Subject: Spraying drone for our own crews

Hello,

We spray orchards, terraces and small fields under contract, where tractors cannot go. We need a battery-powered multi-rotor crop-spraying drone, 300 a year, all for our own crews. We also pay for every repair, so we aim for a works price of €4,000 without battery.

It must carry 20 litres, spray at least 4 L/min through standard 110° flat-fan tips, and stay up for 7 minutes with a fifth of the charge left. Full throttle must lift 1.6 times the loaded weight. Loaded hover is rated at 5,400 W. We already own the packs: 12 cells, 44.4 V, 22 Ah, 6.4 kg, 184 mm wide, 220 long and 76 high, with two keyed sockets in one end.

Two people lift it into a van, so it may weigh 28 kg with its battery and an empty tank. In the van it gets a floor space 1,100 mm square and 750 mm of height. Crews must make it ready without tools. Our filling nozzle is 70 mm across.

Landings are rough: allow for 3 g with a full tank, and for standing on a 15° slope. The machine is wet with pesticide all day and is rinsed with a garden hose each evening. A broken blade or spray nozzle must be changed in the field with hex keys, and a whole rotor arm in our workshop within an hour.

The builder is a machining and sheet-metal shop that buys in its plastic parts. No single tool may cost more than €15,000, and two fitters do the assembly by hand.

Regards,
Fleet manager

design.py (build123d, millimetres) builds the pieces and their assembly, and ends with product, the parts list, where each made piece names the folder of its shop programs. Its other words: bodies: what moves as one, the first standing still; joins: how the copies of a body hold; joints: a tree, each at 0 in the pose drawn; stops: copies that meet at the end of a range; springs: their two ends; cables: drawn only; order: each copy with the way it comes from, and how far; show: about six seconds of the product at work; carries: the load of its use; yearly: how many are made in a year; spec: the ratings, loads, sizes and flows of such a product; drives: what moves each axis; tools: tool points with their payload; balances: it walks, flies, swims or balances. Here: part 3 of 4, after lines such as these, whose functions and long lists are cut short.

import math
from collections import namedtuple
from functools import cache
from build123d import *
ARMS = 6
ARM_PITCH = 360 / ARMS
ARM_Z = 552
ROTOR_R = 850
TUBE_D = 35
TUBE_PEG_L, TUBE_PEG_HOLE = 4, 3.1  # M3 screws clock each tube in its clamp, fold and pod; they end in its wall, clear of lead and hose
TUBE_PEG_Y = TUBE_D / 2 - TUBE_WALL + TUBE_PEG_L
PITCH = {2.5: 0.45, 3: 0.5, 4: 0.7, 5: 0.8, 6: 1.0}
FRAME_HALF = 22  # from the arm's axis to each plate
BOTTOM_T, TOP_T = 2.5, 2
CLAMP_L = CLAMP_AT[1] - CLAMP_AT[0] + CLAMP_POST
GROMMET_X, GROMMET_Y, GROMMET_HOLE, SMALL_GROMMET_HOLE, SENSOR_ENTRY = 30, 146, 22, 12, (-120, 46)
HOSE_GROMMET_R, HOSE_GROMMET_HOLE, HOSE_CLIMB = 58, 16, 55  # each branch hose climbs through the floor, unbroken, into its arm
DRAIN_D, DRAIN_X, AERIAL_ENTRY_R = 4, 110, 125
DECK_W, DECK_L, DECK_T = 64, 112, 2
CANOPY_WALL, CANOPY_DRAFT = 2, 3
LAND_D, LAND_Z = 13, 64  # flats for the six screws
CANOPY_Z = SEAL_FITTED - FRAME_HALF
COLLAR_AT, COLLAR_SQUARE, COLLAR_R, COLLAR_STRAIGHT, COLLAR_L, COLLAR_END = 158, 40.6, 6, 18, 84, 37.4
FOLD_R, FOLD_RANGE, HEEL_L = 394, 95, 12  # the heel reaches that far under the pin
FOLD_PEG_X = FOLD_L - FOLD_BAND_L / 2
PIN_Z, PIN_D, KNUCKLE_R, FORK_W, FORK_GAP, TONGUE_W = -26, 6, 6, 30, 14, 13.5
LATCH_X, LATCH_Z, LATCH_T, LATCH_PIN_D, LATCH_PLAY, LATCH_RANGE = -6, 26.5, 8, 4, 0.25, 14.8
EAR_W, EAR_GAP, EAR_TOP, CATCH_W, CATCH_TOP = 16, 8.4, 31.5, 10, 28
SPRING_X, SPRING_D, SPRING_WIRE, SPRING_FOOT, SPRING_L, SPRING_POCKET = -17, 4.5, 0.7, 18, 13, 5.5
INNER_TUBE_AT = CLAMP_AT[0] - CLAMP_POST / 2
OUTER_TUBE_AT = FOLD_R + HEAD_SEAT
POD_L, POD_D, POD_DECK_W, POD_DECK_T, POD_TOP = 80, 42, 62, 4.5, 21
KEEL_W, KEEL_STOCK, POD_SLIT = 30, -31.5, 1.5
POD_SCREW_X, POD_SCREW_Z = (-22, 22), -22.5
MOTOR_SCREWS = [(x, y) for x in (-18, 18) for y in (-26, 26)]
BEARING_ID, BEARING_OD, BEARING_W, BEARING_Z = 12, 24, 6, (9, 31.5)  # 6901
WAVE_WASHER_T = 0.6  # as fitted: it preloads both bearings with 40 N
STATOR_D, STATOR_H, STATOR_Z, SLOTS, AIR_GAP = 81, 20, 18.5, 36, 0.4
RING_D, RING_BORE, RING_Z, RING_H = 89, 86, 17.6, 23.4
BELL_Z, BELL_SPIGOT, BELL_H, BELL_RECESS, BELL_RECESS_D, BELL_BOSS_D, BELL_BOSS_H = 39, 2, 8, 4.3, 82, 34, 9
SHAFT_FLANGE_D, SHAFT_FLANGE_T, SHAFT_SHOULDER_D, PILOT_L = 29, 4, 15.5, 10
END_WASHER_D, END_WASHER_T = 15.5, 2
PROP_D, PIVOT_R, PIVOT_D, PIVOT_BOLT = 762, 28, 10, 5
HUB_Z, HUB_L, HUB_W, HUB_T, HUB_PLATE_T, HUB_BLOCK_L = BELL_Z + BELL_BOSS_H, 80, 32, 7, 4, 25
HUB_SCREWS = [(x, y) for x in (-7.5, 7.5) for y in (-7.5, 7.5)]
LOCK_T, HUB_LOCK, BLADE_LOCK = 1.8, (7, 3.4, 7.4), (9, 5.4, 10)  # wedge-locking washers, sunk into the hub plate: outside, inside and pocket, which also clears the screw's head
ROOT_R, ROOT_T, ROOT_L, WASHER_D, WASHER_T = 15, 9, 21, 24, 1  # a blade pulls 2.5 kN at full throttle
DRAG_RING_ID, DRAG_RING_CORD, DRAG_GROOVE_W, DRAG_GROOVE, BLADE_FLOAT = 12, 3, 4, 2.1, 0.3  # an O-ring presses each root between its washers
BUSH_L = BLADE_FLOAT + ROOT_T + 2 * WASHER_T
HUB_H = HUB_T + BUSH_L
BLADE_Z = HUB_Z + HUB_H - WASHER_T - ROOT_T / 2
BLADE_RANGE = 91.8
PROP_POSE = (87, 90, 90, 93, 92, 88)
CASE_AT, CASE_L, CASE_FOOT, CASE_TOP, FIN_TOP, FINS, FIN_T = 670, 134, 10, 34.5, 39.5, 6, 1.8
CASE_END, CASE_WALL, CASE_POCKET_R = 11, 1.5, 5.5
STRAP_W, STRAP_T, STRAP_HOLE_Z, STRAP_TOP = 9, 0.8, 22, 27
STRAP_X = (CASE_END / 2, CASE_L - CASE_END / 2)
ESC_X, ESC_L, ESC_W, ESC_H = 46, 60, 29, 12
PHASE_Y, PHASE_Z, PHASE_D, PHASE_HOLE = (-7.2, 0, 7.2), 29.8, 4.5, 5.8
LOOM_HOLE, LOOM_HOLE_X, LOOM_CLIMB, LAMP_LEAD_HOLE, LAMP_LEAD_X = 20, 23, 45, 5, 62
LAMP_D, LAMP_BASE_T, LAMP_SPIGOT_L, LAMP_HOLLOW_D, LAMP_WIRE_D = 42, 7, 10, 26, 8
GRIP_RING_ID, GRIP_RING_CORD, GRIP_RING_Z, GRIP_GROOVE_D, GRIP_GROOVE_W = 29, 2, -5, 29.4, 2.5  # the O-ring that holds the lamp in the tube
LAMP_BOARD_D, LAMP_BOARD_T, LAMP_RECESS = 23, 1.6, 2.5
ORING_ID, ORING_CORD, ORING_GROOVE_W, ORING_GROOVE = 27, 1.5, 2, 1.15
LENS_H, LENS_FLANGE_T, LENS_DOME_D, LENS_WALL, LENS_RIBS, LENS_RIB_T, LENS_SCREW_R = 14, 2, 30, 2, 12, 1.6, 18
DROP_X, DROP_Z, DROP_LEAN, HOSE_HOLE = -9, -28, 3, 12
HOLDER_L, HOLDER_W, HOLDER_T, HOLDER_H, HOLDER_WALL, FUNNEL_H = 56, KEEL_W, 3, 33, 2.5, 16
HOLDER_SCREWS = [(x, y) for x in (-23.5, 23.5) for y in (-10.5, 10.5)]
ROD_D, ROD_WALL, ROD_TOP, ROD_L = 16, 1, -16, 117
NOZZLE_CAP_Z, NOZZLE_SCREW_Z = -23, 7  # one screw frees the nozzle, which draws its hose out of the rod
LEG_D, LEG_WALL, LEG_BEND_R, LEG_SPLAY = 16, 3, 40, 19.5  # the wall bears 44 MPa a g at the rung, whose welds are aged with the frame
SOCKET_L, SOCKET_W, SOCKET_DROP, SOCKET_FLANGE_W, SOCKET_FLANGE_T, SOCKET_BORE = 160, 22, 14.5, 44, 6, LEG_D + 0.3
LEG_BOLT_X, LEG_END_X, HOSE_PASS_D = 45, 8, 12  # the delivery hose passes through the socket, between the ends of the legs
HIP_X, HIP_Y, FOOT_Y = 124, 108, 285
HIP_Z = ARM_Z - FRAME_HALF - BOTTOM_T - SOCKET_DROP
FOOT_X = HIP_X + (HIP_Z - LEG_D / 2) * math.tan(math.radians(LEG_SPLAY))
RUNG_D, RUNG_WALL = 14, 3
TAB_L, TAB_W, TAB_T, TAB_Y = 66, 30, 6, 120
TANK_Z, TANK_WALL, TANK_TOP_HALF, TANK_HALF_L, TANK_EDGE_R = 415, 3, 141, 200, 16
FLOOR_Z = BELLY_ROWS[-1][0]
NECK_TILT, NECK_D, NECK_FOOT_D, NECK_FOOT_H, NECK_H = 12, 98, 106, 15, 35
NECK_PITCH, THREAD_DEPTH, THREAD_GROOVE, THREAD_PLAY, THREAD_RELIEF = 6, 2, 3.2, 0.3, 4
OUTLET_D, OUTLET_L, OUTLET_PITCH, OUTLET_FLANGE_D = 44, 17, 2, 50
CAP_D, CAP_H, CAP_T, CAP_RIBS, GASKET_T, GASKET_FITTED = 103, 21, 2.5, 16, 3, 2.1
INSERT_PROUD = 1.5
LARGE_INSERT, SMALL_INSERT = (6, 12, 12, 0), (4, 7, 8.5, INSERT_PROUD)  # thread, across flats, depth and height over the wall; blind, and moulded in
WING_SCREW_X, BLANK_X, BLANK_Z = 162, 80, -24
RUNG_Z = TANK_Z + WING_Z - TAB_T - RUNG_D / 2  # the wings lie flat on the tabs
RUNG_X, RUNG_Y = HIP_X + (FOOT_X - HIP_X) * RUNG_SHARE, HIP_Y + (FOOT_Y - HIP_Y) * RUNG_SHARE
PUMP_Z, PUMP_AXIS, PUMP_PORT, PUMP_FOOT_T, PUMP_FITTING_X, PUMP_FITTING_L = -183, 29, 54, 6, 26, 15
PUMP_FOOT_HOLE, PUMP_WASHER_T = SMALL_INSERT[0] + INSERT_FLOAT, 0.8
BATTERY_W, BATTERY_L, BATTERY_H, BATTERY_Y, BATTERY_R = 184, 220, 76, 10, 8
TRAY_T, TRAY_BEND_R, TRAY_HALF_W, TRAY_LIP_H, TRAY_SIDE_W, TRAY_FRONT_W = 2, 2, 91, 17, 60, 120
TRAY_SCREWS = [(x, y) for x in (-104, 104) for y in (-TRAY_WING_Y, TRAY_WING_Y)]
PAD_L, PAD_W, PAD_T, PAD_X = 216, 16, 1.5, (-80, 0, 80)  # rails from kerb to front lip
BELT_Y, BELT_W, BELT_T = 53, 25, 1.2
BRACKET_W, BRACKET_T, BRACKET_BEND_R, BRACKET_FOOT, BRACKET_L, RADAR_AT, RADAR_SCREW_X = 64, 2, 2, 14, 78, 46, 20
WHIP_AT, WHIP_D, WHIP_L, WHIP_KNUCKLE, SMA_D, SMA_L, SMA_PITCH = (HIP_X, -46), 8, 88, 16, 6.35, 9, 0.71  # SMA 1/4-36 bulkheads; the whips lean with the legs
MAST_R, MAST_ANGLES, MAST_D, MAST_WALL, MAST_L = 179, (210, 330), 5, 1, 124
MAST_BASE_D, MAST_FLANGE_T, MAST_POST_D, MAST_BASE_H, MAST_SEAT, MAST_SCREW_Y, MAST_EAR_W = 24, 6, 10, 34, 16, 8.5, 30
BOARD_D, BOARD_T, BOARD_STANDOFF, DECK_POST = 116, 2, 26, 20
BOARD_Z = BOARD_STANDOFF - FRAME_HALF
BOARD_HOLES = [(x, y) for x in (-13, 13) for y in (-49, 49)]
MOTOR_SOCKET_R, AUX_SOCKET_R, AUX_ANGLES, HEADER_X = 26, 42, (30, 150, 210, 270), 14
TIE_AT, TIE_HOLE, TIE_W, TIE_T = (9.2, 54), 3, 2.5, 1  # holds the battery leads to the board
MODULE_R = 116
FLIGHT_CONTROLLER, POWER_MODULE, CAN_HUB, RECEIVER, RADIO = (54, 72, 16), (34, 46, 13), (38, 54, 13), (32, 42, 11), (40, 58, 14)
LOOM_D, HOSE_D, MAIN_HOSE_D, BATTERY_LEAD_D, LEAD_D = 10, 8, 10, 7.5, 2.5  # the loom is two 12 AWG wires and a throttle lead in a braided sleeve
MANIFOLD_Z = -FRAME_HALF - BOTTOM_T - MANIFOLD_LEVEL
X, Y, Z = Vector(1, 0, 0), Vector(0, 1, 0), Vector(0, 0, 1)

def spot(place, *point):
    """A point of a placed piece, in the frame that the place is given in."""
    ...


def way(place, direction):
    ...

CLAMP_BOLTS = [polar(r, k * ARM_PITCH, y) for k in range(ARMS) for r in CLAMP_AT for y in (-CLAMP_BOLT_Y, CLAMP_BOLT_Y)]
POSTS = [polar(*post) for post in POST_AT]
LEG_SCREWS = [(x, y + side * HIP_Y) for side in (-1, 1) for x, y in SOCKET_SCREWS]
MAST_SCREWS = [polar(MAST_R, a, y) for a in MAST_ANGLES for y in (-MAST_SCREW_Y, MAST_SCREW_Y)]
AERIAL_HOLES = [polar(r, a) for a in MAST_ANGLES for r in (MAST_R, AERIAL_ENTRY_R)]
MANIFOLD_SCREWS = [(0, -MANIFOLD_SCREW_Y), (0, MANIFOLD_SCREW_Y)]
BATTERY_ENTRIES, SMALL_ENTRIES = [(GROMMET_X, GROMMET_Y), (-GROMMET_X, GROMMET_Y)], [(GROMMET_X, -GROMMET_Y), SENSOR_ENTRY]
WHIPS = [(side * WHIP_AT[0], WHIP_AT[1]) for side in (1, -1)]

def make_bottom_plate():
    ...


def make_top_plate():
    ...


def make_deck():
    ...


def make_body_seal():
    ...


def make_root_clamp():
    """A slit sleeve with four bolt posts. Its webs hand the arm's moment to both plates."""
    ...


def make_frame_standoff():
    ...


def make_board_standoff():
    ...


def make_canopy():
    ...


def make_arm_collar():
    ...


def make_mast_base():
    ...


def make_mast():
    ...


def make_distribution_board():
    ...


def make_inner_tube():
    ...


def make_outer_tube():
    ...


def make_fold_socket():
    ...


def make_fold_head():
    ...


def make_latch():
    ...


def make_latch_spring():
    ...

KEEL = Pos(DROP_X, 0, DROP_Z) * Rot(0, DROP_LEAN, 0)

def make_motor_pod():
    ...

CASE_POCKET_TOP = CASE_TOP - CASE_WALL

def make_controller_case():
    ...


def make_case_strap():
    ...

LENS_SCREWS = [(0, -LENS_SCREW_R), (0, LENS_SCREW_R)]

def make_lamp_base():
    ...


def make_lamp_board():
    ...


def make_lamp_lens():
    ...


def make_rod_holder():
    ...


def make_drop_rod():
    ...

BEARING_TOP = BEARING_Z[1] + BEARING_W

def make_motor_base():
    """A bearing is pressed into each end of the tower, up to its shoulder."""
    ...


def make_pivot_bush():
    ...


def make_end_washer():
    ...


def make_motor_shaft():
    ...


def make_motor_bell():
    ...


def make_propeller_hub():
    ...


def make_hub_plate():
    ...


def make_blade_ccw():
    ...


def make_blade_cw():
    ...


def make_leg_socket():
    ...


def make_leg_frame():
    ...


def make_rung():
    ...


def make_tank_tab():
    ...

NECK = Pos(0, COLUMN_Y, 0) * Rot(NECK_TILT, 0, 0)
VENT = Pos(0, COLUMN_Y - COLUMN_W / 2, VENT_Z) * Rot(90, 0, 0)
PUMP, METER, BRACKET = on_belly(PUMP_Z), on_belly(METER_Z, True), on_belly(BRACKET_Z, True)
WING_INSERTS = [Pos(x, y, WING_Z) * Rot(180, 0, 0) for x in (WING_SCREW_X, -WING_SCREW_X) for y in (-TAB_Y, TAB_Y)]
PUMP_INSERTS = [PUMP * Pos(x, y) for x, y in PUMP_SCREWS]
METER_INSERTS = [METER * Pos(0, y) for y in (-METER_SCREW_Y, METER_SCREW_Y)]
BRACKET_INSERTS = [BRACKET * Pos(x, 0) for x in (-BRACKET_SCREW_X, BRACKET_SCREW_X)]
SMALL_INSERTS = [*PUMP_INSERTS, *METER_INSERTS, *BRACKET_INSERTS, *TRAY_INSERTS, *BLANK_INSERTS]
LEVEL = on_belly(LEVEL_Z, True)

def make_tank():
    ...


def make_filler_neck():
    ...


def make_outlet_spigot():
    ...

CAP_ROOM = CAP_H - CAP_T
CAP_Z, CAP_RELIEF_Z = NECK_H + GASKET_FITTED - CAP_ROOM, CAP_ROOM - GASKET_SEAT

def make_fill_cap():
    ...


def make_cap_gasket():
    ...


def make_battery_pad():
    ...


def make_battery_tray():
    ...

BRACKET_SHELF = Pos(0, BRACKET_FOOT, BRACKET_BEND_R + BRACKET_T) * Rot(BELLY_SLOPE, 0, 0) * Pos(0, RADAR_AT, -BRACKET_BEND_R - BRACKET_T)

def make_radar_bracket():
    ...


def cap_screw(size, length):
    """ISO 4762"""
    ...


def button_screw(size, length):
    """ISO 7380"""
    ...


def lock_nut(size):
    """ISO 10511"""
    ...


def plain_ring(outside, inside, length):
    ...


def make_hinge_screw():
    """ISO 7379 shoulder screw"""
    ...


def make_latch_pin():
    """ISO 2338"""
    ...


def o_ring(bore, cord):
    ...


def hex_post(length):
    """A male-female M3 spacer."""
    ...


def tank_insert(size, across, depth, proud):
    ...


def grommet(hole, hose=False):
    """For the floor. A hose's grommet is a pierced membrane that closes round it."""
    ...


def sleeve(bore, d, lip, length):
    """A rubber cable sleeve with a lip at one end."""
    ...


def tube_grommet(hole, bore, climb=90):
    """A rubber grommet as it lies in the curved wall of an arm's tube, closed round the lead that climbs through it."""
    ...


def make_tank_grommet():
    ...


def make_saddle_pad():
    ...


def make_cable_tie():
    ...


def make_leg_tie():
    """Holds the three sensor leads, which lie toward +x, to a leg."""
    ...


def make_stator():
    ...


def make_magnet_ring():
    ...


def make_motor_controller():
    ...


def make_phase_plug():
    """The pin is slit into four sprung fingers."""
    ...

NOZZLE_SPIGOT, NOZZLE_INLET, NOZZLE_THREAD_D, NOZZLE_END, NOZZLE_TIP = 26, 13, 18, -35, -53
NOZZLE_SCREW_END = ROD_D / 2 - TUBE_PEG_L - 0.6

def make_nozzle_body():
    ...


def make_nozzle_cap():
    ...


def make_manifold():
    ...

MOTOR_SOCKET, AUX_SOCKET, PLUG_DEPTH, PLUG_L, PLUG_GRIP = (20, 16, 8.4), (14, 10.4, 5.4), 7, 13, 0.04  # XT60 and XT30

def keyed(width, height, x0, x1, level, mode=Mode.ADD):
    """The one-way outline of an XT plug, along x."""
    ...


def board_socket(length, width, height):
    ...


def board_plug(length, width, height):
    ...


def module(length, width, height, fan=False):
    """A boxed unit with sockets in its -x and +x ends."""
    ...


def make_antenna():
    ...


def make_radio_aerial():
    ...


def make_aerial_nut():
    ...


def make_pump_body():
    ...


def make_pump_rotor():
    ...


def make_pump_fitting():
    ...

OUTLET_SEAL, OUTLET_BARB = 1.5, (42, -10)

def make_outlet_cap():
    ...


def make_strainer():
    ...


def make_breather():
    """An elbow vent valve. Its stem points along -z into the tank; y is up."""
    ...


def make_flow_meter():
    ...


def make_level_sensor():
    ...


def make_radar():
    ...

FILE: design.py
BATTERY_SOCKET_Z, BATTERY_POLE_X, BATTERY_PLUG, BATTERY_PLUG_DEPTH = 20, 8, (28, 36, 16), 14  # QS10


BATTERY_SOCKETS = [Pos(x, BATTERY_L / 2, BATTERY_SOCKET_Z) * Rot(0, 0, 90) for x, _ in BATTERY_ENTRIES]


def make_battery_plug(grip=0.0):
    """Both poles in one housing, which goes in one way round only."""
    length, width, height = BATTERY_PLUG
    with BuildPart() as plug:
        keyed(width - 3 - grip, height - 3 - grip, -BATTERY_PLUG_DEPTH, 0, 0)
        keyed(width, height, 0, length, 0)
    return plug.part


def make_battery():
    rear, sockets = BATTERY_L / 2, copies(make_battery_plug(PLUG_GRIP), BATTERY_SOCKETS)
    with BuildPart() as battery:
        with BuildSketch(Plane.XZ):
            with Locations((0, BATTERY_H / 2)):
                RectangleRounded(BATTERY_W, BATTERY_H, BATTERY_R)
        extrude(amount=rear, both=True)
        chamfer(battery.faces().filter_by(Axis.Y).edges(), 1)
        with BuildSketch(Plane.XZ.offset(rear)):
            with Locations((0, 26)):
                RectangleRounded(BATTERY_W - 20, 40, 2)
        extrude(amount=-1.5, mode=Mode.SUBTRACT)
        with BuildSketch(Plane((0, rear, 52))):  # handle
            RectangleRounded(120, 28, 8)
            RectangleRounded(100, 16, 3, mode=Mode.SUBTRACT)
        extrude(amount=12)
        add(sockets, mode=Mode.SUBTRACT)
    return battery.part


def make_battery_strap():
    with BuildPart() as strap:
        with BuildSketch(Plane.XZ) as loop:
            for grow, mode in ((BELT_T, Mode.ADD), (0, Mode.SUBTRACT)):
                high = BATTERY_H + PAD_T + TRAY_T + 2 * grow
                with BuildSketch(mode=mode) as side:
                    with Locations((0, -grow)):
                        Rectangle(BATTERY_W + 2 * grow, high, align=(Align.CENTER, Align.MIN))
                    fillet(side.vertices().group_by(Axis.Y)[-1], BATTERY_R + grow)
                    fillet(side.vertices().group_by(Axis.Y)[0], 1 + grow)
        extrude(loop.sketch, BELT_W / 2, both=True)
    return strap.part


# ---------------------------------------------------------------- places
OUTWARD, DOWN, LEFT, RIGHT = Plane.YZ.location, Rot(180, 0, 0), Rot(-90, 0, 0), Rot(90, 0, 0)  # turn a piece's z to +x, -z, +y and -y
CENTRE = Pos(0, 0, ARM_Z)
FLOOR, UNDER, ROOF = CENTRE * Pos(0, 0, -FRAME_HALF), CENTRE * Pos(0, 0, -FRAME_HALF - BOTTOM_T), CENTRE * Pos(0, 0, FRAME_HALF + TOP_T)
BOARD = CENTRE * Pos(0, 0, BOARD_Z + BOARD_T)
DECK = BOARD * Pos(0, 0, DECK_POST + DECK_T)
CANOPY_POST = CANOPY_Z + LAND_Z - CANOPY_WALL - FRAME_HALF - TOP_T
MOTOR_SOCKETS = [BOARD * Rot(0, 0, k * ARM_PITCH) * Pos(MOTOR_SOCKET_R, 0) for k in range(ARMS)]
AUX_SOCKETS = [BOARD * Rot(0, 0, angle) * Pos(AUX_SOCKET_R, 0) for angle in AUX_ANGLES]
MODULES = [ROOF * Rot(0, 0, angle) * Pos(MODULE_R, 0) for angle in (*AUX_ANGLES[:3], 330)]
MASTS = [FLOOR * Rot(0, 0, angle) * Pos(MAST_R, 0) for angle in MAST_ANGLES]
ARM = [CENTRE * Rot(0, 0, k * ARM_PITCH) for k in range(ARMS)]
FOLD = [arm * Pos(FOLD_R, 0) for arm in ARM]
POD = [arm * Pos(ROTOR_R, 0) for arm in ARM]
MOTOR = [pod * Pos(0, 0, POD_TOP) for pod in POD]
ROTOR = [motor * Rot(0, 0, pose) for motor, pose in zip(MOTOR, PROP_POSE)]
PIVOT = [rotor * Rot(0, 0, turn) * Pos(PIVOT_R, 0, BLADE_Z) for rotor in ROTOR for turn in (0, 180)]
PIVOT_SEATS = [pivot * Pos(0, 0, ROOT_T / 2 + WASHER_T - BUSH_L) for pivot in PIVOT]
CASE = [arm * Pos(CASE_AT, 0) for arm in ARM]
LAMP = [pod * Pos(POD_L / 2, 0) * OUTWARD for pod in POD]
DROP = [pod * KEEL for pod in POD]
NOZZLE = [drop * Pos(0, 0, ROD_TOP - ROD_L) for drop in DROP]
SIDES = [Rot(0, 0, 0), Rot(0, 0, 180)]
HIPS = [side * Pos(0, -HIP_Y, HIP_Z) for side in SIDES]
TANK = Pos(0, 0, TANK_Z)
CAP = TANK * NECK * Pos(0, 0, CAP_Z)
OUTLET = TANK * Pos(0, 0, FLOOR_Z - OUTLET_L)
TRAY = TANK * Pos(0, BATTERY_Y, INSERT_PROUD)
TRAY_TOP = TRAY * Pos(0, 0, TRAY_T)
BATTERY = TRAY_TOP * Pos(0, 0, PAD_T)
PLUGS = [BATTERY * socket for socket in BATTERY_SOCKETS]
REAR_HIP, REAR_FOOT = Vector(-HIP_X, HIP_Y, HIP_Z), Vector(-FOOT_X, FOOT_Y, LEG_D / 2)
LEG_TIES = [Plane(REAR_HIP + (REAR_FOOT - REAR_HIP) * share, x_dir=(REAR_HIP - REAR_FOOT).cross(X), z_dir=REAR_HIP - REAR_FOOT).location for share in (0.2, 0.11)]
SHELF = TANK * BRACKET * Pos(0, 0, INSERT_PROUD) * BRACKET_SHELF
FITTINGS = [TANK * PUMP * Pos(side * PUMP_FITTING_X, PUMP_PORT, PUMP_AXIS) * Rot(0, side * 90, 0) for side in (-1, 1)]


def copies(piece, places):
    return [place * piece for place in places]


if __name__ == "__main__":
    peg, m3x6, m3x8, m4x8 = button_screw(3, TUBE_PEG_L), button_screw(3, 6), button_screw(3, 8), button_screw(4, 8)
    assembly = Compound(children=[
        UNDER * make_bottom_plate(),  # Bottom plate-1
        ROOF * Pos(0, 0, -TOP_T) * make_top_plate(),  # Top plate-1
        FLOOR * make_body_seal(),  # Body seal-1
        CENTRE * Pos(0, 0, CANOPY_Z) * make_canopy(),  # Canopy-1
        *copies(make_frame_standoff(), [FLOOR * Pos(at) for at in POSTS]),  # Frame standoff
        *copies(hex_post(CANOPY_POST), [ROOF * Pos(at) for at in POSTS]),  # Canopy post
        *copies(m3x8, [CENTRE * Pos(x, y, CANOPY_Z + LAND_Z) for x, y in POSTS]),  # Canopy screw
        *copies(m3x8, [UNDER * Pos(at) * DOWN for at in (*POSTS, *BOARD_HOLES)]),  # Floor screw
        *copies(grommet(GROMMET_HOLE), [UNDER * Pos(at) for at in BATTERY_ENTRIES]),  # Grommet
        *copies(grommet(SMALL_GROMMET_HOLE), [UNDER * Pos(at) for at in SMALL_ENTRIES]),  # Small grommet
        *copies(grommet(HOSE_GROMMET_HOLE, hose=True), [UNDER * Rot(0, 0, k * ARM_PITCH) * Pos(HOSE_GROMMET_R, 0) for k in range(ARMS)]),  # Hose grommet
        UNDER * DOWN * make_manifold(),  # Manifold-1
        *copies(m3x8, [FLOOR * Pos(at) for at in MANIFOLD_SCREWS]),  # Manifold screw
        *copies(make_radio_aerial(), [UNDER * Pos(at) * side for at, side in zip(WHIPS, SIDES)]),  # Radio aerial
        *copies(make_aerial_nut(), [FLOOR * Pos(at) for at in WHIPS]),  # Aerial nut
        *copies(make_board_standoff(), [FLOOR * Pos(at) for at in BOARD_HOLES]),  # Board standoff
        BOARD * Pos(0, 0, -BOARD_T) * make_distribution_board(),  # Distribution board-1
        BOARD * Pos(0, TIE_AT[1], -BOARD_T - BATTERY_LEAD_D - 0.1) * make_cable_tie(),  # Cable tie-1
        *copies(board_socket(*MOTOR_SOCKET), MOTOR_SOCKETS),  # Motor socket
        *copies(board_plug(*MOTOR_SOCKET), MOTOR_SOCKETS),  # Motor plug
        *copies(board_socket(*AUX_SOCKET), AUX_SOCKETS),  # Auxiliary socket
        *copies(board_plug(*AUX_SOCKET), AUX_SOCKETS),  # Auxiliary plug
        *copies(hex_post(DECK_POST), [BOARD * Pos(at) for at in BOARD_HOLES]),  # Deck post
        DECK * Pos(0, 0, -DECK_T) * make_deck(),  # Deck-1
        *copies(m3x8, [DECK * Pos(at) for at in BOARD_HOLES]),  # Deck screw
        DECK * module(*FLIGHT_CONTROLLER),  # Flight controller-1
        MODULES[0] * module(*POWER_MODULE),  # Power module-1
        MODULES[1] * module(*CAN_HUB),  # CAN hub-1
        MODULES[2] * module(*RADIO, fan=True),  # Radio unit-1
        MODULES[3] * module(*RECEIVER),  # Receiver-1
        *copies(make_mast_base(), MASTS),  # Mast base
        *copies(m3x8, [UNDER * Pos(at) * DOWN for at in MAST_SCREWS]),  # Mast screw
        *copies(sleeve(DRAIN_D - 1.3, DRAIN_D, DRAIN_D + 3, BOTTOM_T), [UNDER * Pos(at) * DOWN for at in AERIAL_HOLES]),  # Aerial sleeve
        *copies(make_mast(), [mast * Pos(0, 0, MAST_SEAT) * Rot(0, -90, 0) for mast in MASTS]),  # Mast
        *copies(make_antenna(), [mast * Pos(0, 0, MAST_SEAT + MAST_L) for mast in MASTS]),  # Antenna
        *copies(make_root_clamp(), [arm * Pos(INNER_TUBE_AT, 0) for arm in ARM]),  # Root clamp

        *copies(cap_screw(4, 55), [ROOF * Pos(at) for at in CLAMP_BOLTS]),  # Clamp bolt
        *copies(lock_nut(4), [UNDER * Pos(at) * DOWN for at in CLAMP_BOLTS]),  # Clamp nut
        *copies(make_inner_tube(), [arm * Pos(INNER_TUBE_AT, 0) for arm in ARM]),  # Inner tube
        *copies(make_arm_collar(), [arm * Pos(COLLAR_AT, 0) * OUTWARD for arm in ARM]),  # Arm collar
        *copies(make_fold_socket(), FOLD),  # Fold socket
        *copies(make_fold_head(), FOLD),  # Fold head
        *copies(peg, [fold * Pos(x, 0) * turn * Pos(0, 0, TUBE_PEG_Y) for fold in FOLD for x in (-FOLD_PEG_X, FOLD_PEG_X) for turn in (LEFT, RIGHT)]),  # Fold screw
        *copies(peg, [arm * Pos(x, -TUBE_PEG_Y) * RIGHT for arm in ARM for x in (INNER_TUBE_AT + CLAMP_L / 2, ROTOR_R)]),  # Locating screw
        *copies(make_hinge_screw(), [fold * Pos(0, FORK_W / 2, PIN_Z) * LEFT for fold in FOLD]),  # Hinge screw
        *copies(lock_nut(5), [fold * Pos(0, -FORK_W / 2, PIN_Z) * RIGHT for fold in FOLD]),  # Hinge nut
        *copies(make_latch(), [fold * Pos(LATCH_X, LATCH_T / 2, LATCH_Z) * RIGHT for fold in FOLD]),  # Latch
        *copies(make_latch_pin(), [fold * Pos(LATCH_X, EAR_W / 2, LATCH_Z) * RIGHT for fold in FOLD]),  # Latch pin
        *copies(make_latch_spring(), [fold * Pos(SPRING_X, 0, SPRING_FOOT) for fold in FOLD]),  # Latch spring
        *copies(make_outer_tube(), [arm * Pos(OUTER_TUBE_AT, 0) for arm in ARM]),  # Outer tube
        *copies(make_motor_pod(), POD),  # Motor pod
        *copies(cap_screw(4, 30), [pod * Pos(x, -KEEL_W / 2, POD_SCREW_Z) * RIGHT for pod in POD for x in POD_SCREW_X]),  # Pod screw
        *copies(make_motor_base(), MOTOR),  # Motor base
        *copies(cap_screw(4, 10), [motor * Pos(x, y, -POD_DECK_T) * DOWN for motor in MOTOR for x, y in MOTOR_SCREWS]),  # Motor screw
        *copies(make_stator(), [motor * Pos(0, 0, STATOR_Z) for motor in MOTOR]),  # Stator
        *copies(plain_ring(BEARING_OD, 15.9, BEARING_W), [motor * Pos(0, 0, z) for motor in MOTOR for z in BEARING_Z]),  # Bearing outer ring
        *copies(plain_ring(15.8, BEARING_ID, BEARING_W), [motor * Pos(0, 0, z) for motor in MOTOR for z in BEARING_Z]),  # Bearing inner ring
        *copies(plain_ring(SHAFT_SHOULDER_D, BEARING_ID + 0.2, WAVE_WASHER_T), [rotor * Pos(0, 0, BEARING_TOP) for rotor in ROTOR]),  # Wave washer
        *copies(make_motor_shaft(), ROTOR),  # Motor shaft
        *copies(make_end_washer(), [rotor * Pos(0, 0, BEARING_Z[0]) * DOWN for rotor in ROTOR]),  # End washer
        *copies(button_screw(5, 10), [rotor * Pos(0, 0, BEARING_Z[0] - END_WASHER_T) * DOWN for rotor in ROTOR]),  # End screw
        *copies(make_motor_bell(), [rotor * Pos(0, 0, BELL_Z) for rotor in ROTOR]),  # Motor bell
        *copies(make_magnet_ring(), [rotor * Pos(0, 0, RING_Z) for rotor in ROTOR]),  # Magnet ring
        *copies(make_propeller_hub(), [rotor * Pos(0, 0, HUB_Z) for rotor in ROTOR]),  # Propeller hub
        *copies(make_hub_plate(), [rotor * Pos(0, 0, HUB_Z + HUB_H) for rotor in ROTOR]),  # Hub plate
        *copies(plain_ring(*HUB_LOCK[:2], LOCK_T), [rotor * Pos(x, y, HUB_Z + HUB_H + HUB_PLATE_T - LOCK_T) for rotor in ROTOR for x, y in HUB_SCREWS]),  # Hub lock washer
        *copies(plain_ring(*BLADE_LOCK[:2], LOCK_T), [pivot * Pos(0, 0, ROOT_T / 2 + WASHER_T + HUB_PLATE_T - LOCK_T) for pivot in PIVOT]),  # Blade lock washer
        *copies(button_screw(3, 30), [rotor * Pos(x, y, HUB_Z + HUB_H + HUB_PLATE_T) for rotor in ROTOR for x, y in HUB_SCREWS]),  # Hub screw
        *copies(make_blade_ccw(), [pivot for k, pivot in enumerate(PIVOT) if k // 2 % 2 == 0]),  # Blade CCW
        *copies(make_blade_cw(), [pivot for k, pivot in enumerate(PIVOT) if k // 2 % 2 == 1]),  # Blade CW
        *copies(plain_ring(WASHER_D, PIVOT_D + 0.2, WASHER_T), [pivot * Pos(0, 0, z) for pivot in PIVOT for z in (-ROOT_T / 2 - WASHER_T, ROOT_T / 2)]),  # Blade washer
        *copies(o_ring(DRAG_RING_ID, DRAG_RING_CORD), [seat * Pos(0, 0, (BLADE_FLOAT - DRAG_GROOVE) / 2) for seat in PIVOT_SEATS]),  # Friction ring
        *copies(make_pivot_bush(), PIVOT_SEATS),  # Pivot bush
        *copies(button_screw(PIVOT_BOLT, 22), [pivot * Pos(0, 0, ROOT_T / 2 + WASHER_T + HUB_PLATE_T) for pivot in PIVOT]),  # Blade bolt
        *copies(tube_grommet(LOOM_HOLE, LOOM_D + 0.4, LOOM_CLIMB), [case * Pos(LOOM_HOLE_X, 0) for case in CASE]),  # Loom grommet
        *copies(tube_grommet(LAMP_LEAD_HOLE, LAMP_LEAD_HOLE - 2), [case * Pos(LAMP_LEAD_X, 0) for case in CASE]),  # Lead grommet
        *copies(make_controller_case(), CASE),  # Controller case
        *copies(make_saddle_pad(), [case * Pos(x, 0) for case in CASE for x in STRAP_X]),  # Saddle pad
        *copies(make_motor_controller(), [case * Pos(ESC_X, 0, CASE_POCKET_TOP) for case in CASE]),  # Motor controller
        *copies(sleeve(PHASE_D + 0.1, PHASE_HOLE, PHASE_HOLE + 1, CASE_END), [case * Pos(CASE_L, y, PHASE_Z) * OUTWARD for case in CASE for y in PHASE_Y]),  # Phase sleeve
        *copies(make_phase_plug(), [case * Pos(ESC_X + ESC_L, y, PHASE_Z) * OUTWARD for case in CASE for y in PHASE_Y]),  # Phase plug
        *copies(make_case_strap(), [case * Pos(x, 0) for case in CASE for x in STRAP_X]),  # Case strap
        *copies(m3x6, [case * Pos(x, 0, STRAP_HOLE_Z) * turn * Pos(0, 0, TUBE_D / 2 + STRAP_T) for case in CASE for x in STRAP_X for turn in (LEFT, RIGHT)]),  # Strap screw
        *copies(make_lamp_base(), LAMP),  # Lamp base
        *copies(make_lamp_board(), [lamp * Pos(0, 0, LAMP_BASE_T - LAMP_RECESS) for lamp in LAMP]),  # Lamp board
        *copies(o_ring(GRIP_RING_ID, GRIP_RING_CORD), [lamp * Pos(0, 0, GRIP_RING_Z) for lamp in LAMP]),  # Spigot seal
        *copies(o_ring(ORING_ID, ORING_CORD), [lamp * Pos(0, 0, LAMP_BASE_T - ORING_GROOVE + ORING_CORD / 2) for lamp in LAMP]),  # Lamp seal
        *copies(make_lamp_lens(), [lamp * Pos(0, 0, LAMP_BASE_T) for lamp in LAMP]),  # Lamp lens
        *copies(button_screw(2.5, 8), [lamp * Pos(x, y, LAMP_BASE_T + LENS_FLANGE_T) for lamp in LAMP for x, y in LENS_SCREWS]),  # Lens screw
        *copies(sleeve(HOSE_HOLE - 2, HOSE_HOLE, HOSE_HOLE + 3, 13), [drop * DOWN for drop in DROP]),  # Hose sleeve
        *copies(make_rod_holder(), DROP),  # Rod holder
        *copies(m3x8, [drop * Pos(x, y, -HOLDER_T) * DOWN for drop in DROP for x, y in HOLDER_SCREWS]),  # Holder screw
        *copies(make_drop_rod(), [drop * Pos(0, 0, ROD_TOP) * Rot(0, 90, 0) for drop in DROP]),  # Drop rod
        *copies(make_nozzle_body(), NOZZLE),  # Nozzle body
        *copies(peg, [nozzle * Pos(ROD_D / 2, 0, NOZZLE_SCREW_Z) * OUTWARD for nozzle in NOZZLE]),  # Nozzle screw
        *copies(make_nozzle_cap(), [nozzle * Pos(0, 0, NOZZLE_CAP_Z) for nozzle in NOZZLE]),  # Nozzle cap
        *copies(make_leg_socket(), HIPS),  # Leg socket
        *copies(m4x8, [FLOOR * Pos(at) for at in LEG_SCREWS]),  # Socket screw
        CENTRE * Pos(0, -HIP_Y - SOCKET_W / 2, MANIFOLD_Z) * RIGHT * sleeve(MAIN_HOSE_D + 0.3, HOSE_PASS_D, HOSE_PASS_D + 1, SOCKET_W),  # Socket sleeve-1
        *copies(make_leg_frame(), SIDES),  # Leg frame
        *copies(cap_screw(4, 30), [hip * Pos(x, -SOCKET_W / 2) * RIGHT for hip in HIPS for x in (-LEG_BOLT_X, LEG_BOLT_X)]),  # Leg bolt
        *copies(lock_nut(4), [hip * Pos(x, SOCKET_W / 2) * LEFT for hip in HIPS for x in (-LEG_BOLT_X, LEG_BOLT_X)]),  # Leg nut
        *copies(make_rung(), [side * Pos(RUNG_X, 0, RUNG_Z) * Rot(0, -LEG_SPLAY, 90) for side in SIDES]),  # Rung
        *copies(make_tank_tab(), [side * Pos(WING_SCREW_X, y, RUNG_Z + RUNG_D / 2) for side in SIDES for y in (-TAB_Y, TAB_Y)]),  # Tank tab
        *copies(make_leg_tie(), LEG_TIES),  # Leg tie
        TANK * make_tank(),  # Tank-1
        TANK * NECK * Pos(0, 0, NECK_FOOT_H) * make_filler_neck(),  # Filler neck-1
        TANK * Pos(0, 0, FLOOR_Z) * DOWN * make_outlet_spigot(),  # Outlet spigot-1
        *copies(tank_insert(*LARGE_INSERT), [TANK * place for place in WING_INSERTS]),  # Large insert
        *copies(tank_insert(*SMALL_INSERT), [TANK * place for place in SMALL_INSERTS]),  # Small insert
        *copies(plain_ring(12, 6.4, 1.6), [TANK * place * Pos(0, 0, TAB_T) for place in WING_INSERTS]),  # Tank washer
        *copies(cap_screw(6, 16), [TANK * place * Pos(0, 0, TAB_T + 1.6) for place in WING_INSERTS]),  # Tank screw
        CAP * make_fill_cap(),  # Fill cap-1
        CAP * Pos(0, 0, CAP_ROOM - GASKET_T) * make_cap_gasket(),  # Cap gasket-1
        *copies(make_tank_grommet(), [TANK * VENT, TANK * LEVEL]),  # Tank grommet
        TANK * VENT * make_breather(),  # Breather-1
        OUTLET * make_strainer(),  # Strainer-1
        OUTLET * make_outlet_cap(),  # Outlet cap-1
        TANK * LEVEL * make_level_sensor(),  # Level sensor-1
        TANK * METER * make_flow_meter(),  # Flow meter-1
        *copies(button_screw(4, 10), [TANK * place * Pos(0, 0, INSERT_PROUD + 3) for place in METER_INSERTS]),  # Meter screw
        TANK * PUMP * make_pump_body(),  # Pump body-1
        TANK * PUMP * make_pump_rotor(),  # Pump rotor-1
        *copies(make_pump_fitting(), FITTINGS),  # Pump fitting
        *copies(plain_ring(9, 4.3, PUMP_WASHER_T), [TANK * place * Pos(0, 0, INSERT_PROUD + PUMP_FOOT_T) for place in PUMP_INSERTS]),  # Pump washer
        *copies(cap_screw(4, 12), [TANK * place * Pos(0, 0, INSERT_PROUD + PUMP_FOOT_T + PUMP_WASHER_T) for place in PUMP_INSERTS]),  # Pump screw
        TANK * BRACKET * Pos(0, 0, INSERT_PROUD) * make_radar_bracket(),  # Radar bracket-1
        *copies(m4x8, [TANK * place * Pos(0, 0, INSERT_PROUD + BRACKET_T) for place in BRACKET_INSERTS]),  # Bracket screw
        SHELF * Pos(0, 0, BRACKET_T) * make_radar(),  # Terrain radar-1
        *copies(m3x8, [SHELF * Pos(x, 0) * DOWN for x in (-RADAR_SCREW_X, RADAR_SCREW_X)]),  # Radar screw
        TRAY * make_battery_tray(),  # Battery tray-1
        *copies(m4x8, [TRAY_TOP * Pos(at) for at in TRAY_SCREWS]),  # Tray screw
        *copies(make_battery_pad(), [TRAY_TOP * Pos(x, 0) for x in PAD_X]),  # Battery pad
        BATTERY * make_battery(),  # Battery-1
        *copies(make_battery_strap(), [TRAY * Pos(0, y) for y in (-BELT_Y, BELT_Y)]),  # Battery strap
        *copies(make_battery_plug(), PLUGS),  # Battery plug
    ])


# ---------------------------------------------------------------- product
ALLOY, BLACK, BLUE, NATURAL = "aluminium 6061-T6", "black anodised", "#1f74c4 plastic", "#ecece8 plastic"


def made(name, material, finish, **more):
    return {name: {"folder": name.lower().replace(" ", "_"), "material": material, "finish": finish, **more}}


def bought(name, sold_as, finish, material, grams, **more):
    return {name: {"bought": sold_as, "finish": finish, "material": material, "grams": grams, **more}}


def standard(sold_as, *names, finish="blackened steel"):
    return {name: {"bought": sold_as, "finish": finish} for name in names}


def thread(male, d, start, end, pitch=None):
    return {"male": male, "d": d, "pitch": pitch or PITCH[d], "from": list(start), "to": list(end)}


def post_threads(length):
    return [thread(True, 3, (0, 0, 0), (0, 0, -8)), thread(False, 3, (0, 0, length), (0, 0, length - 8))]


def insert_thread(size, across, depth, proud):
    return [thread(False, size, (0, 0, proud), (0, 0, 2 - depth))]


PUMP_NAME = "diaphragm pump with brushless motor and controller, 44 V 60 W, 5 L/min, 0.35 MPa, IP67"
MOTOR_NAME = "frameless brushless outrunner motor 8120, 120 rpm/V, 44 V 1300 W continuous"
PIECES = {
    **made("Bottom plate", ALLOY, BLACK), **made("Top plate", ALLOY, BLACK), **made("Deck", ALLOY, BLACK), **made("Root clamp", ALLOY, BLACK),
    **made("Frame standoff", ALLOY, "red anodised"), **made("Board standoff", ALLOY, "red anodised"),
    **made("Body seal", "foam", "black foam"), **made("Canopy", "ASA", BLUE), **made("Arm collar", "rubber EPDM", "black rubber"),
    **made("Distribution board", "FR4", "black plastic"), **made("Mast base", ALLOY, BLACK), **made("Mast", "aluminium 7075-T6", BLACK),
    **made("Inner tube", ALLOY, BLACK), **made("Outer tube", ALLOY, BLACK), **made("Fold socket", ALLOY, BLACK), **made("Fold head", ALLOY, BLACK),
    **made("Latch", "aluminium 7075-T6", BLACK), **made("Latch spring", "stainless steel 304", "stainless steel"),
    **made("Motor pod", ALLOY, BLACK), **made("Motor base", ALLOY, BLACK), **made("Motor bell", ALLOY, BLACK),
    **made("Pivot bush", "stainless steel 303", "stainless steel"),
    **made("Motor shaft", "stainless steel 303", "stainless steel"), **made("End washer", "stainless steel 303", "stainless steel"),
    **made("Propeller hub", ALLOY, BLACK), **made("Hub plate", ALLOY, BLACK),
    **made("Blade CCW", "PA6-GF30", "#26262a plastic"), **made("Blade CW", "PA6-GF30", "#26262a plastic"),
    **made("Controller case", "aluminium 6063-T6", BLACK), **made("Case strap", "stainless steel 304", "black paint", flexible=True),
    **made("Lamp base", ALLOY, BLACK), **made("Lamp board", "FR4", "white plastic"), **made("Lamp lens", "PC", "#e9ebee plastic"),
    **made("Rod holder", "PA6-GF30", "black plastic"), **made("Drop rod", ALLOY, BLACK),
    **made("Leg socket", ALLOY, BLACK), **made("Leg frame", ALLOY, "black paint"), **made("Rung", ALLOY, "black paint"), **made("Tank tab", ALLOY, "black paint"),
    **made("Tank", "HDPE", NATURAL), **made("Cap gasket", "foam", "black foam"), **made("Battery pad", "rubber EPDM", "black rubber"),
    **made("Filler neck", "HDPE", NATURAL), **made("Fill cap", "HDPE", BLUE),
    **made("Outlet spigot", "HDPE", NATURAL, threads=[thread(True, OUTLET_D, (0, 0, OUTLET_L), (0, 0, 5), OUTLET_PITCH)]),
    **made("Battery tray", "aluminium 5052-H32", BLACK), **made("Radar bracket", "aluminium 5052-H32", BLACK),
    **standard("ISO7380 M2.5x8", "Lens screw", finish="stainless steel"), **standard("ISO7380 M3x6", "Strap screw", finish="stainless steel"),
    **standard("ISO7380 M3x8", "Canopy screw", "Floor screw", "Manifold screw", "Deck screw", "Mast screw", "Holder screw", "Radar screw", finish="stainless steel"),
    **standard("ISO7380 M3x30", "Hub screw", finish="stainless steel"), **standard("ISO7380 M4x8", "Socket screw", "Bracket screw", "Tray screw", finish="stainless steel"),
    **standard("ISO7380 M4x10", "Meter screw", finish="stainless steel"), **standard("ISO7380 M5x10", "End screw", finish="stainless steel"),
    **standard("ISO7380 M3x4", "Fold screw", "Nozzle screw", finish="stainless steel"), **standard("ISO7380 M3x4", "Locating screw", finish="black paint"),
    **standard("ISO4762 M4x10", "Motor screw", finish="black paint"), **standard("ISO7089 M4", "Pump washer", finish="black paint"),
    **standard("ISO4762 M4x12", "Pump screw", finish="black paint"), **standard("ISO7380 M5x22", "Blade bolt", finish="stainless steel"),
    **standard("ORING 12x3", "Friction ring", finish="black rubber"), **standard("ORING 29x2", "Spigot seal", finish="black rubber"),
    **standard("ISO4762 M4x30", "Pod screw", "Leg bolt", finish="black paint"),
    **standard("ISO4762 M4x55", "Clamp bolt", finish="stainless steel"), **standard("ISO4762 M6x16", "Tank screw", finish="stainless steel"),
    **standard("ISO10511 M4", "Clamp nut", "Leg nut", finish="stainless steel"), **standard("ISO10511 M5", "Hinge nut", finish="black paint"),
    **standard("ISO7089 M6", "Tank washer", finish="stainless steel"), **standard("ISO2338 4x16", "Latch pin", finish="stainless steel"),
    **standard("BEARING 6901", "Bearing outer ring", "Bearing inner ring", finish="stainless steel"), **standard("ORING 27x1.5", "Lamp seal", finish="black rubber"),
    **bought("Hinge screw", "shoulder screw 6 x 30, M5, ISO 7379, A2", "stainless steel", "stainless steel 304", 10, threads=[thread(True, 5, (0, 0, -FORK_W), (0, 0, -FORK_W - 9.5))]),
    **bought("Blade washer", "nylon friction washer 10.2 x 24 x 1", "white plastic", "PA6", 0.4),
    **bought("Hub lock washer", "wedge-locking washer pair for M3, 3.4 x 7 x 1.8", "stainless steel", "stainless steel 316", 0.4),
    **bought("Blade lock washer", "wedge-locking washer pair for M5, 5.4 x 9 x 1.8", "stainless steel", "stainless steel 316", 0.6),
    **bought("Wave washer", "bearing preload wave washer 12.2 x 15.5, 1.2 free, 40 N at 0.6", "stainless steel", "stainless spring steel 301", 0.2, flexible=True),
    **bought("Canopy post", "hexagon spacer M3 x 19, male-female", "red anodised", ALLOY, 1.3, threads=post_threads(CANOPY_POST)),
    **bought("Deck post", "hexagon spacer M3 x 20, male-female", "red anodised", ALLOY, 1.4, threads=post_threads(DECK_POST)),
    **bought("Large insert", "blind knurled hexagon insert M6 for rotational moulding", "stainless steel", "stainless steel 316", 10, threads=insert_thread(*LARGE_INSERT)),
    **bought("Small insert", "blind knurled hexagon insert M4 for rotational moulding", "stainless steel", "stainless steel 316", 3, threads=insert_thread(*SMALL_INSERT)),
    **bought("Grommet", "rubber grommet 18 x 22", "black rubber", "rubber EPDM", 2), **bought("Small grommet", "rubber grommet 8 x 12", "black rubber", "rubber EPDM", 0.8),
    **bought("Hose grommet", "membrane grommet for a 16 mm hole", "black rubber", "rubber EPDM", 1.4),
    **bought("Loom grommet", "membrane grommet for a 20 mm hole", "black rubber", "rubber EPDM", 1), **bought("Lead grommet", "rubber grommet 3 x 5", "black rubber", "rubber EPDM", 0.1),
    **bought("Tank grommet", "sealing grommet 6.4 x 10 for tank walls", "black rubber", "silicone", 0.4), **bought("Saddle pad", "self-adhesive foam pad 10 x 22 x 3", "black foam", "foam", 0.1),
    **bought("Cable tie", "cable tie 2.5 x 100", "black plastic", "PA6", 0.3, flexible=True), **bought("Leg tie", "cable tie 2.5 x 100", "black plastic", "PA6", 0.3, flexible=True),
    **bought("Phase sleeve", "rubber grommet sleeve 4.6 x 5.8 x 11", "black rubber", "rubber EPDM", 0.2),
    **bought("Hose sleeve", "rubber grommet sleeve 10 x 12 x 13", "black rubber", "rubber EPDM", 0.5),
    **bought("Socket sleeve", "rubber grommet sleeve 10.3 x 12 x 22", "black rubber", "rubber EPDM", 0.8),
    **bought("Aerial sleeve", "rubber grommet sleeve 2.7 x 4 x 2.5", "black rubber", "rubber EPDM", 0.1),
    **bought("Stator", MOTOR_NAME, "copper", "electrical steel M270-35A", 320), **bought("Magnet ring", MOTOR_NAME, "#1b1b1d paint", "mild steel S235", 140),
    **bought("Motor controller", "potted sensorless brushless motor controller, 6-14S 80 A, limit set to 60 A, with bullet sockets and 12 V lamp output", "dark grey plastic", "PBT-GF30", 70),
    **bought("Phase plug", "gold-plated 4 mm bullet plug, 70 A", "brass", "brass C360", 1.5),
    **bought("Motor socket", "XT60I board socket with signal pin, 60 A", "yellow plastic", "PA6", 5), **bought("Motor plug", "XT60I plug with signal pin, 60 A", "yellow plastic", "PA6", 5),
    **bought("Auxiliary socket", "XT30 board socket, 15 A", "yellow plastic", "PA6", 1.5), **bought("Auxiliary plug", "XT30 plug, 15 A", "yellow plastic", "PA6", 1.5),
    **bought("Flight controller", "agricultural flight controller with gyroscopes, accelerometers and barometer, 5 V 5 W", "dark grey paint", ALLOY, 87),
    **bought("Power module", "power module, 6-14S to 5 V 3 A, fused", "black plastic", "ABS", 35), **bought("CAN hub", "CAN hub with fused 12 V 3 A supply, 6-14S", "black plastic", "ABS", 40),
    **bought("Radio unit", "fan-cooled 2.4 GHz telemetry radio, 6-14S 6 W", "black plastic", "ABS", 55), **bought("Receiver", "radio-control receiver, 5 V 1 W", "dark grey plastic", "ABS", 15),
    **bought("Antenna", "satellite receiver and compass, CAN, 5 V 0.5 W", "light grey plastic", "ASA", 24),
    **bought("Radio aerial", "2.4 GHz whip aerial on an SMA bulkhead socket with coaxial lead", "black plastic", "TPE", 14, threads=[thread(True, SMA_D, (0, 0, SMA_L), (0, 0, 0), SMA_PITCH)]),
    **bought("Aerial nut", "SMA bulkhead nut 1/4-36", "brass", "brass C360", 0.8, threads=[thread(False, SMA_D, (0, 0, 0), (0, 0, 3), SMA_PITCH)]),
    **bought("Terrain radar", "24 GHz terrain-following radar, CAN, 12 V 2 W, IP67", "black plastic", "ASA", 70, threads=[thread(False, 3, (x, 0, 0), (x, 0, 8)) for x in (-RADAR_SCREW_X, RADAR_SCREW_X)]),
    **bought("Pump body", PUMP_NAME, "black plastic", "PA6-GF30", 330), **bought("Pump rotor", PUMP_NAME, "steel", "mild steel S235", 70),
    **bought("Pump fitting", "push-fit pump port fitting for 10 mm hose", "#4d9fcf plastic", "acetal (POM)", 4),
    **bought("Flow meter", "turbine flow meter, 0.5-8 L/min, 5 V", "black plastic", "acetal (POM)", 35), **bought("Level sensor", "optical liquid level sensor, 5 V", "black plastic", "PP", 8),
    **bought("Manifold", "push-fit manifold, 10 mm in, 6 x 8 mm out, with brass inserts", "black plastic", "acetal (POM)", 40, threads=[thread(False, 3, (x, y, 0), (x, y, 7)) for x, y in MANIFOLD_SCREWS]),
    **bought("Outlet cap", "tank outlet cap with 10 mm push-fit port", "white plastic", "PP", 28, threads=[thread(False, OUTLET_D, (0, 0, 12), (0, 0, -OUTLET_SEAL), OUTLET_PITCH)]),
    **bought("Strainer", "suction strainer, 50 mesh, with EPDM sealing flange", "grey plastic", "rubber EPDM", 7), **bought("Breather", "tank breather valve", "white plastic", "PP", 6),
    **bought("Nozzle body", "nozzle body with anti-drip valve and 8 mm push-fit inlet", "black plastic", "PA6-GF30", 20,
             threads=[thread(True, NOZZLE_THREAD_D, (0, 0, NOZZLE_CAP_Z), (0, 0, NOZZLE_END), 1.5),
                      thread(False, 3, (ROD_D / 2 - ROD_WALL, 0, NOZZLE_SCREW_Z), (NOZZLE_SCREW_END, 0, NOZZLE_SCREW_Z))]),
    **bought("Nozzle cap", "nozzle cap with ceramic flat-fan tip 110-02", "#f2c40f plastic", "acetal (POM)", 10,
             threads=[thread(False, NOZZLE_THREAD_D, (0, 0, 0), (0, 0, NOZZLE_END - NOZZLE_CAP_Z), 1.5)]),
    **bought("Battery", "hard-cased smart lithium battery 12S 44.4 V 22 Ah 20 C, with two keyed sockets, protection circuit and thermistor", "#19191b plastic", "PC-ABS V0", 6400),
    **bought("Battery plug", "keyed two-pole anti-spark battery plug QS10, 180 A", "black plastic", "PA6", 45),
    **bought("Battery strap", "hook-and-loop webbing strap 25 x 650", "black fabric", "fabric", 14, flexible=True),
}


def all_of(name, count):
    return [f"{name}-{n + 1}" for n in range(count)]


def on_arm(k, name, count=1):
    """The copies of a piece that belong to arm k."""
    return [f"{name}-{k * count + n + 1}" for n in range(count)]


def one(k, name):
    return f"{name}-{k + 1}"


def blades(k):
    return on_arm(k // 2, "Blade CW" if k % 2 else "Blade CCW", 2)


def put(names, direction=None, travel=60):
    step = {"put": [names] if isinstance(names, str) else names}
    return step if direction is None else {**step, "from": list(direction), "travel": travel}


def group(name, steps, direction, travel):
    return [{"group": name, "steps": steps}, put("@" + name, direction, travel)]


BODIES, JOINTS, STOPS, SPRINGS, DRIVES = {"frame": ["Bottom plate-1"]}, [], [], [], []
JOINS = [["Body seal-1", "Bottom plate-1", "glue"], ["Flight controller-1", "Deck-1", "glue"],  # the boxes sit on adhesive foam pads, which are not drawn
         *[[f"{name}-1", "Top plate-1", "glue"] for name in ("Power module", "CAN hub", "Radio unit", "Receiver")],
         *[[name, "Bottom plate-1", "snap"] for name in (*all_of("Grommet", 2), *all_of("Small grommet", 2), *all_of("Hose grommet", ARMS))],
         *[[name, "Leg frame-2", "tie"] for name in all_of("Leg tie", len(LEG_TIES))],
         *[[name, "Tank-1", "snap"] for name in all_of("Tank grommet", 2)], ["Breather-1", "Tank grommet-1", "snap"], ["Level sensor-1", "Tank grommet-2", "snap"],
         *[[name, "Pump body-1", "press"] for name in all_of("Pump fitting", 2)],  # each seals on its own O-ring and is held by the pump's sliding clip
         *[[name, "Battery-1", "press"] for name in all_of("Battery plug", 2)],  # plugs are held by their sprung contacts, here and on the board
         *[[name, "Battery tray-1", "glue"] for name in all_of("Battery pad", len(PAD_X))], ["Cable tie-1", "Distribution board-1", "tie"],
         *[[name, "Bottom plate-1", "glue"] for name in all_of("Aerial sleeve", len(AERIAL_HOLES))], ["Socket sleeve-1", "Leg socket-1", "glue"],
         *[[strap, held, "tie"] for strap in all_of("Battery strap", 2) for held in ("Battery-1", "Battery tray-1")],  # drawn tight through a buckle and shut by hook and loop
         ["Cap gasket-1", "Fill cap-1", "press"], ["Filler neck-1", "Tank-1", "weld"], ["Outlet spigot-1", "Tank-1", "weld"]]
THREAD_LOCKED = [[screw, insert] for screw, insert in zip(all_of("Tank screw", 4), all_of("Large insert", 4))]
for k in range(2):
    THREAD_LOCKED += [[screw, one(k, held)] for name, count, held in (("Socket screw", 4, "Leg socket"), ("Mast screw", 2, "Mast base")) for screw in on_arm(k, name, count)]
    JOINS += [[one(k, "Mast"), one(k, "Mast base"), "glue"], [one(k, "Antenna"), one(k, "Mast"), "glue"],
              [one(k, "Rung"), one(k, "Leg frame"), "weld"], *[[tab, one(k, "Rung"), "weld"] for tab in on_arm(k, "Tank tab", 2)]]  # TIG
for kind, count in (("Motor", ARMS), ("Auxiliary", len(AUX_ANGLES))):
    for k in range(count):
        JOINS += [[one(k, f"{kind} socket"), "Distribution board-1", "solder"], [one(k, f"{kind} plug"), one(k, f"{kind} socket"), "press"]]

for k in range(ARMS):
    n, fold, across = k + 1, FOLD[k], way(ARM[k], Y)
    BODIES[f"arm {n}"] = [*on_arm(k, "Fold screw", 4)[2:], on_arm(k, "Locating screw", 2)[1], *(copy for name, count in (
        ("Fold head", 1), ("Outer tube", 1), ("Motor pod", 1), ("Pod screw", 2), ("Motor base", 1), ("Motor screw", 4), ("Stator", 1), ("Bearing outer ring", 2),
        ("Controller case", 1), ("Motor controller", 1), ("Phase sleeve", 3), ("Phase plug", 3), ("Nozzle screw", 1), ("Hose sleeve", 1),
        ("Loom grommet", 1), ("Lead grommet", 1), ("Saddle pad", 2), ("Case strap", 2), ("Strap screw", 4), ("Lamp base", 1), ("Spigot seal", 1), ("Lamp board", 1),
        ("Lamp seal", 1), ("Lamp lens", 1), ("Lens screw", 2), ("Rod holder", 1), ("Holder screw", 4), ("Drop rod", 1), ("Nozzle body", 1), ("Nozzle cap", 1)) for copy in on_arm(k, name, count))]
    BODIES[f"latch {n}"] = [one(k, "Latch")]
    BODIES[f"rotor {n}"] = [copy for name, count in (("Motor shaft", 1), ("Bearing inner ring", 2), ("Wave washer", 1), ("End washer", 1), ("End screw", 1), ("Motor bell", 1),
                                                    ("Magnet ring", 1), ("Propeller hub", 1), ("Hub plate", 1), ("Hub lock washer", 4), ("Blade lock washer", 2), ("Hub screw", 4), ("Blade washer", 4), ("Friction ring", 2),
                                                    ("Pivot bush", 2), ("Blade bolt", 2)) for copy in on_arm(k, name, count)]
    JOINTS += [
        {"name": f"latch {n}", "type": "hinge", "on": "frame", "moves": f"latch {n}", "at": spot(fold, LATCH_X, 0, LATCH_Z), "axis": -across, "range": [0, LATCH_RANGE]},
        {"name": f"fold {n}", "type": "hinge", "on": "frame", "moves": f"arm {n}", "at": spot(fold, 0, 0, PIN_Z), "axis": across, "range": [0, FOLD_RANGE],
         "after": {f"latch {n}": LATCH_RANGE - 1}, "holds_by": [one(k, "Latch"), one(k, "Fold head")]},
        {"name": f"rotor {n}", "type": "hinge", "on": f"arm {n}", "moves": f"rotor {n}", "at": spot(MOTOR[k], 0, 0, STATOR_Z), "axis": -Z if k % 2 else Z}]
    STOPS += [{"joint": f"latch {n}", "at": at, "between": [one(k, "Latch"), one(k, other)]} for at, other in ((0, "Fold head"), (LATCH_RANGE, "Fold socket"))]
    STOPS += [{"joint": f"fold {n}", "at": at, "between": [one(k, "Fold head"), one(k, "Fold socket")]} for at in (0, FOLD_RANGE)]
    SPRINGS += [{"copy": one(k, "Latch spring"), "from": ["frame", spot(fold, SPRING_X, 0, SPRING_FOOT)], "to": [f"latch {n}", spot(fold, SPRING_X, 0, SPRING_FOOT + SPRING_L)]}]
    DRIVES += [{"joint": f"rotor {n}", "by": [one(k, "Stator"), one(k, "Magnet ring")], "rated": 2.6, "peak": 4.8, "speed": 4450 * 6, "brake": False}]  # 0.08 N m an ampere; full throttle under its propeller
    for j, (letter, blade) in enumerate(zip("ab", blades(k))):
        name = f"blade {n}{letter}"
        BODIES[name] = [blade]
        JOINTS += [{"name": name, "type": "hinge", "on": f"rotor {n}", "moves": name, "at": PIVOT[2 * k + j].position, "axis": Z, "range": [-BLADE_RANGE, BLADE_RANGE],
                    "holds_by": [on_arm(k, "Blade washer", 4)[2 * j + 1], blade]}]
        STOPS += [{"joint": name, "at": at, "between": [blade, one(k, "Propeller hub")]} for at in (-BLADE_RANGE, BLADE_RANGE)]
    JOINS += [*[[strap, one(k, "Outer tube"), "clamp"] for strap in on_arm(k, "Case strap", 2)],  # the straps pull against the squeezed saddle pads
              *[[ring_, one(k, "Motor base"), "press"] for ring_ in on_arm(k, "Bearing outer ring", 2)], *[[plug, one(k, "Motor controller"), "press"] for plug in on_arm(k, "Phase plug", 3)],
              *[[name, one(k, "Controller case"), "glue"] for name in on_arm(k, "Phase sleeve", 3)], *[[pad, one(k, "Outer tube"), "glue"] for pad in on_arm(k, "Saddle pad", 2)],
              *[[one(k, "Spigot seal"), one(k, name), "press"] for name in ("Lamp base", "Outer tube")],  # the squeezed O-ring holds the lamp, which pulls out by hand
              *[[one(k, a), one(k, b), how] for a, b, how in (
                  ("Root clamp", "Inner tube", "clamp"), ("Fold socket", "Inner tube", "glue"), ("Fold head", "Outer tube", "glue"),
                  ("Arm collar", "Inner tube", "glue"), ("Latch pin", "Fold socket", "press"), ("Motor pod", "Outer tube", "clamp"), ("Stator", "Motor base", "glue"),
                  ("Magnet ring", "Motor bell", "glue"), ("Motor bell", "Motor shaft", "press"), ("Motor controller", "Controller case", "glue"),
                  ("Lamp board", "Lamp base", "glue"), ("Drop rod", "Rod holder", "glue"), ("Hose sleeve", "Motor pod", "glue"),
                  ("Loom grommet", "Outer tube", "snap"), ("Lead grommet", "Outer tube", "snap"))]]
    THREAD_LOCKED += [[screw, one(k, held)] for name, count, held in (
        ("End screw", 1, "Motor shaft"), ("Hub screw", 4, "Motor shaft"), ("Blade bolt", 2, "Propeller hub"), ("Motor screw", 4, "Motor base"), ("Pod screw", 2, "Motor pod"),
        ("Holder screw", 4, "Motor pod"), ("Strap screw", 4, "Controller case")) for screw in on_arm(k, name, count)]
    THREAD_LOCKED += [[screw, one(k, held)] for screw, held in zip([*on_arm(k, "Fold screw", 4), *on_arm(k, "Locating screw", 2)],
                                                                   ("Fold socket", "Fold socket", "Fold head", "Fold head", "Root clamp", "Motor pod"))]
JOINS += [[*pair, "glue"] for pair in THREAD_LOCKED]  # medium thread lock, which a key undoes

BODIES["pump rotor"], BODIES["cap"] = ["Pump rotor-1"], ["Fill cap-1", "Cap gasket-1"]
JOINTS += [{"name": "pump", "type": "hinge", "on": "frame", "moves": "pump rotor", "at": spot(TANK * PUMP, 0, 0, PUMP_AXIS), "axis": way(PUMP, Y)},
           {"name": "cap", "type": "screw", "on": "frame", "moves": "cap", "at": CAP.position, "axis": way(CAP, Z), "pitch": NECK_PITCH, "range": [0, 1000], "comes_out": True}]
DRIVES += [{"joint": "pump", "by": ["Pump body-1", "Pump rotor-1"], "rated": 0.15, "peak": 0.3, "speed": 3000 * 6, "brake": False}]


def inner_arm_steps(k):
    out, across = way(ARM[k], X), way(ARM[k], Y)
    return group(f"inner arm {k + 1}", [
        put(one(k, "Inner tube")), put(one(k, "Root clamp"), -out, 90), put(one(k, "Arm collar"), out, 220), put(one(k, "Fold socket"), out, 70),
        put(on_arm(k, "Fold screw", 4)[0], across, 15), put([on_arm(k, "Fold screw", 4)[1], on_arm(k, "Locating screw", 2)[0]], -across, 15)], Z, 80)


def outer_arm_steps(k):
    n, out, across, down = k + 1, way(ARM[k], X), way(ARM[k], Y), way(DROP[k], -Z)
    lower, upper = zip(on_arm(k, "Bearing outer ring", 2), on_arm(k, "Bearing inner ring", 2))
    rotor = group(f"bell {n}", [put(one(k, "Motor shaft")), put(one(k, "Wave washer"), -Z, 35), put(one(k, "Motor bell"), Z, 20), put(one(k, "Magnet ring"), -Z, 40)], Z, 60)
    motor = group(f"motor {n}", [put(one(k, "Motor base")), put(list(upper), Z, 15), put(list(lower), -Z, 25),
                                 put(one(k, "Stator"), Z, 35), *rotor, put(one(k, "End washer"), -Z, 20), put(one(k, "End screw"), -Z, 30)], Z, 20)
    case = group(f"controller {n}", [put(one(k, "Controller case")), put(one(k, "Motor controller"), -Z, 35), put(on_arm(k, "Phase sleeve", 3), out, 20),
                                     put(on_arm(k, "Phase plug", 3), out, 45)], Z, 30)
    drive = [motor[0], case[0], put([f"@motor {n}", f"@controller {n}"], Z, 40)]  # plugged together on the bench, and lowered onto the arm as a pair
    lamp = group(f"lamp {n}", [put(one(k, "Lamp base")), put(one(k, "Spigot seal"), -out, 15), put([one(k, "Lamp board"), one(k, "Lamp seal")], out, 15), put(one(k, "Lamp lens"), out, 15),
                               put(on_arm(k, "Lens screw", 2), out, 25)], out, 20)
    straps = on_arm(k, "Strap screw", 4)
    arm = group(f"outer arm {n}", [
        put(one(k, "Outer tube")), put(one(k, "Fold head"), -out, 75), put(on_arm(k, "Fold screw", 4)[2], across, 15), put(on_arm(k, "Fold screw", 4)[3], -across, 15),
        put([one(k, "Loom grommet"), one(k, "Lead grommet"), *on_arm(k, "Saddle pad", 2)], Z, 15),
        put(one(k, "Motor pod"), out, 90), put(on_arm(k, "Locating screw", 2)[1], -across, 15), put(on_arm(k, "Pod screw", 2), -across, 45), *drive, put(on_arm(k, "Motor screw", 4), -Z, 20),
        put(on_arm(k, "Case strap", 2), -Z), put(straps[0::2], across, 15), put(straps[1::2], -across, 15), *lamp,
        put(one(k, "Hose sleeve"), down, 20), put(one(k, "Rod holder"), down, 20), put(on_arm(k, "Holder screw", 4), down, 40), put(one(k, "Drop rod"), down, 30), put(one(k, "Nozzle body"), down, 35),
        put(one(k, "Nozzle screw"), way(DROP[k], X), 15), put(one(k, "Nozzle cap"), down, 20)], out, 40)
    return [*arm, put(one(k, "Hinge screw"), across, 50), put(one(k, "Hinge nut"), -across, 20), put(one(k, "Latch spring"), Z, 25), put(one(k, "Latch"), Z, 25), put(one(k, "Latch pin"), across, 30)]
